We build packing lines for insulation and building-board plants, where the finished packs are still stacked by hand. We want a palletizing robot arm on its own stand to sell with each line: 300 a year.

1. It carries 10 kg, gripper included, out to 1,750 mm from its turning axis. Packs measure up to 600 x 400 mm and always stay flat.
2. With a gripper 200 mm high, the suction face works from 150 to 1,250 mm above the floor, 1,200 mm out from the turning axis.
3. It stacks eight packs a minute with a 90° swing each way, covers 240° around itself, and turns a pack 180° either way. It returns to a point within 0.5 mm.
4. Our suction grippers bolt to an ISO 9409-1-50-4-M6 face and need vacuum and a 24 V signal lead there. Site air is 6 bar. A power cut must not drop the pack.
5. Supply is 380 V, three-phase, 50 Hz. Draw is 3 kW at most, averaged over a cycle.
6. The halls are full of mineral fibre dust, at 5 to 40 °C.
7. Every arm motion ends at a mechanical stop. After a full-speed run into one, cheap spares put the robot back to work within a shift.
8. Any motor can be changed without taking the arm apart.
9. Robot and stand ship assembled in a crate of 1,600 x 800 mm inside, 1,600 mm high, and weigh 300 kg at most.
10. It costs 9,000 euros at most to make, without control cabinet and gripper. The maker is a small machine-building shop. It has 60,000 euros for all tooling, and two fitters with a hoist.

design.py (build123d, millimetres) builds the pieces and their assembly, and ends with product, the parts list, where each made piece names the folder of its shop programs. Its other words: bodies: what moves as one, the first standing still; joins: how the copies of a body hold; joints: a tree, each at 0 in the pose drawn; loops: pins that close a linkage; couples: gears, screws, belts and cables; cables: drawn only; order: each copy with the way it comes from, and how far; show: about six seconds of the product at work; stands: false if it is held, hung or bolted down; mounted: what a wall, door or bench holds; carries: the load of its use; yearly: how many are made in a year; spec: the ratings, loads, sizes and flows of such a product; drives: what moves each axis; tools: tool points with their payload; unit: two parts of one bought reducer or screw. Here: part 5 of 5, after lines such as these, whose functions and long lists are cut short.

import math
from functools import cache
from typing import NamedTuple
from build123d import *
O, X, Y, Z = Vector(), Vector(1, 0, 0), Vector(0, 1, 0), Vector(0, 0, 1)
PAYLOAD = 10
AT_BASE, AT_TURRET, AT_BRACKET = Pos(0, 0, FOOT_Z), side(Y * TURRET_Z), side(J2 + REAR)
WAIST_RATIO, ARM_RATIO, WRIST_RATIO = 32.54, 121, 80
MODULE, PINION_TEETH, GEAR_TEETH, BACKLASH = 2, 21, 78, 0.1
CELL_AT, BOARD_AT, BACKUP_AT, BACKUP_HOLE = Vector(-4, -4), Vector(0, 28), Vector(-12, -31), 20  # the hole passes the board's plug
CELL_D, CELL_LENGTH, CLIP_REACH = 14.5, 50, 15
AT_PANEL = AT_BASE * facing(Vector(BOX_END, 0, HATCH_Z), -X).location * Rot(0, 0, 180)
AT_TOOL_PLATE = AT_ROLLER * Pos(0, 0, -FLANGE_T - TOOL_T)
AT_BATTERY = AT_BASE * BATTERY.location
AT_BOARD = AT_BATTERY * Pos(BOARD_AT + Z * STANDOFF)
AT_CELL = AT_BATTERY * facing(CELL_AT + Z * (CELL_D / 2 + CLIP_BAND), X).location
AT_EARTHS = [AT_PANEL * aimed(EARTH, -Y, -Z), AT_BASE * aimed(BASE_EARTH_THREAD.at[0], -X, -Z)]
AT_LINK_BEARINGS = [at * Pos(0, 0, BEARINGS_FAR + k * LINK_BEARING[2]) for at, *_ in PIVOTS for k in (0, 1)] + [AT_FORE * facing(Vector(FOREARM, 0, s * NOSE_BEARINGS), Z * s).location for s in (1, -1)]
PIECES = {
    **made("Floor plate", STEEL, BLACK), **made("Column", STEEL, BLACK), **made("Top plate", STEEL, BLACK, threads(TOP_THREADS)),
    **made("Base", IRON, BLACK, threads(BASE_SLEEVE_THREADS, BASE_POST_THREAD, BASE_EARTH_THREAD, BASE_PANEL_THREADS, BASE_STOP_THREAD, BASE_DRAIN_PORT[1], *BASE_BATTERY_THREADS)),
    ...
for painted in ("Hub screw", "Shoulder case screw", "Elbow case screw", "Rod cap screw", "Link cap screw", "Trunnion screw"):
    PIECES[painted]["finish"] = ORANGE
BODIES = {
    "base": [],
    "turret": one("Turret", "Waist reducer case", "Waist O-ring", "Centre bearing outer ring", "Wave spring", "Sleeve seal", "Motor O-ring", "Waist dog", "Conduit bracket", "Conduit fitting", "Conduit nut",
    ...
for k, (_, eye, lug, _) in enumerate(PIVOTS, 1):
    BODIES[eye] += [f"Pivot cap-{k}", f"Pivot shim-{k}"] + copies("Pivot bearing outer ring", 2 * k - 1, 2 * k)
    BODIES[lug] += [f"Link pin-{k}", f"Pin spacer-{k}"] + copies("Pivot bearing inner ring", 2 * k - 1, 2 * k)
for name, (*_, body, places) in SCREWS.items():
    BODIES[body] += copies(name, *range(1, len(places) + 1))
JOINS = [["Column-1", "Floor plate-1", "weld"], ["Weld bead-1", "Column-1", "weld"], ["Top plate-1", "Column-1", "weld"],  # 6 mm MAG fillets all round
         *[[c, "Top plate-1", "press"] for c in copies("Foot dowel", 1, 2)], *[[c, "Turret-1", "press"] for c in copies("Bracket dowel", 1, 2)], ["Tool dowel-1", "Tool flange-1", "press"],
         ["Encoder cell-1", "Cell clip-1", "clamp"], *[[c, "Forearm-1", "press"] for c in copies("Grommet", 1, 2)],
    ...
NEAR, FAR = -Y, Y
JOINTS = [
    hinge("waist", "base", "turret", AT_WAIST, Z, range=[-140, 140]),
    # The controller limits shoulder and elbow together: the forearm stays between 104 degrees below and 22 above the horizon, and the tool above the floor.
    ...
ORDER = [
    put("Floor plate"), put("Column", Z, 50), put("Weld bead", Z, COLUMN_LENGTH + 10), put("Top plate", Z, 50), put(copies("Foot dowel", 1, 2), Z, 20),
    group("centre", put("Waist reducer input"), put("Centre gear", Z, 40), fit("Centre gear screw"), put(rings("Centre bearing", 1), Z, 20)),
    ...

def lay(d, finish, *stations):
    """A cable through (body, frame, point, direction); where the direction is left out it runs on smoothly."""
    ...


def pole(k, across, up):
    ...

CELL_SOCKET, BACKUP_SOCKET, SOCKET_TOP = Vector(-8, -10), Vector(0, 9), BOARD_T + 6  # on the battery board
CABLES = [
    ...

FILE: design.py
    lay(2.5, "red plastic", ("base", AT_CELL, Z * CELL_LENGTH / 2, (0, 1, 1)), ("base", AT_BATTERY, (25, 6, 28), (-5.5, 5.5, 6)), ("base", AT_BATTERY, (-1, 16, 29), (-8.5, 3, -4)),
        ("base", AT_BOARD, CELL_SOCKET + Z * SOCKET_TOP, -Z)),  # the cell's twin lead
    lay(4, "grey plastic", ("base", AT_BOARD, BACKUP_SOCKET + Z * SOCKET_TOP, Z), ("base", AT_BATTERY, (-5, 23, 35), (-3, -8.5, 1.5)), ("base", AT_BATTERY, (-12, -8, 26), (-1.5, -10.5, -3)),
        *(("base", AT_BATTERY, BACKUP_AT + Z * z, -Z) for z in (4, -12)), ("base", AT_BASE, (-148, 66, 45), (10.5, -0.5, 1.5)), ("base", AT_BASE, (-114, 66, 87), (-2.5, -0.5, 10)),
        ("base", AT_BASE, (-166, 67, 116), (-10, -1, 2)), ("base", AT_PANEL, pole(1, -8, 25), Z)),  # four backup pairs, with slack for the plate
    lay(3.5, "green plastic", ("base", AT_PANEL, pole(0, 0, 34), -Z), ("base", AT_PANEL, (30, 24, -30), (-3.5, -8.5, -3)), ("base", AT_PANEL, (11, -1, -13), (-6.5, 1, 6)), ("base", AT_EARTHS[0], (16, 0, 2.5), -X)),  # earth
    lay(3.5, "green plastic", ("base", AT_EARTHS[0], (16, 0, 2.5), X), ("base", AT_BASE, (-226, 20, 37), (5.5, 5, -5.5)), ("base", AT_BASE, (-170, 53, 20), (9.5, 2.5, 2)), ("base", AT_BASE, (-116, 51, 59), (4, -3.5, 8.5)),
        ("base", AT_BASE, (-112, 19, 109), (7, -6, 6)), ("base", AT_EARTHS[1], (16, 0, 2.5), (-3, 0, -1))),  # earth, on to the base, with slack for the plate
]

product = {
    "name": "Four-axis palletizing robot, 10 kg, 1750 mm",
    "yearly": 300,
    "pieces": PIECES,
    "bodies": BODIES,
    "joins": JOINS,
    "joints": JOINTS,
    "loops": [{"between": ["tie rod", "crank"], "at": list(AT_LINK_BEARINGS[3].position), "axis": list(NEAR)}, {"between": ["link", "wrist"], "at": list(AT_LINK_BEARINGS[7].position), "axis": list(NEAR)}],
    "couples": [
        {"follows": "centre gear", "drive": "waist", "ratio": -WAIST_RATIO, "between": ["Waist reducer input-1", "Waist reducer carrier-1"], "unit": True},
        {"follows": "waist rotor", "drive": "centre gear", "ratio": -GEAR_TEETH / PINION_TEETH, "between": ["Waist pinion-1", "Centre gear-1"]},
        {"follows": "shoulder rotor", "drive": "shoulder", "ratio": ARM_RATIO, "between": ["Shoulder reducer input-1", "Shoulder reducer carrier-1"], "unit": True},
        {"follows": "elbow rotor", "drive": "elbow", "ratio": -ARM_RATIO, "between": ["Elbow reducer input-1", "Elbow reducer carrier-1"], "unit": True},
        {"follows": "wrist rotor", "drive": "flange", "ratio": -WRIST_RATIO, "between": ["Wave generator-1", "Flexspline-1"], "unit": True},
    ],
    "drives": [  # the lesser of the reducer's rating and of motor torque x ratio x 0.8
        {"joint": "waist", "by": ["Main servo stator-1", "Main servo rotor-1"], "rated": 490, "peak": 1225, "speed": 148, "brake": True},
        {"joint": "shoulder", "by": ["Main servo stator-2", "Main servo rotor-2"], "rated": 745, "peak": 1960, "speed": 148, "brake": True},
        {"joint": "elbow", "by": ["Elbow servo stator-1", "Elbow servo rotor-1"], "rated": 245, "peak": 612, "speed": 148, "brake": True},
        {"joint": "flange", "by": ["Wrist servo stator-1", "Wrist servo rotor-1"], "rated": 34, "peak": 74, "speed": 222, "brake": True},
    ],
    "tools": [{"on": "Tool plate-1", "at": list(AT_TOOL_PLATE.position), "payload_kg": PAYLOAD}],
    "cables": CABLES,
    "order": ORDER,
    "show": [
        {"move": {"shoulder": 50, "elbow": 50}, "seconds": 1},
        {"move": {"waist": -70, "shoulder": 95, "elbow": 62}, "seconds": 1},
        {"move": {"shoulder": 62, "elbow": 66}, "seconds": 0.7},
        {"move": {"waist": 75, "flange": 180}, "seconds": 1.4},
        {"move": {"shoulder": 108, "elbow": 74}, "seconds": 0.8},
        {"move": {"shoulder": 55, "elbow": 55}, "seconds": 0.7},
        {"move": {"waist": 0, "shoulder": 0, "elbow": 0, "flange": 0}, "seconds": 1.2},
    ],
    "carries": [{"on": ["Tool plate-1"], "newtons": 10 * PAYLOAD}],
    "stands": False,
    "mounted": ["Floor plate-1"],
    "spec": {"grams": 250000, "volts": 230, "watts": 3000, "mates": [["Tool flange-1", "PCD 50"]]},
}
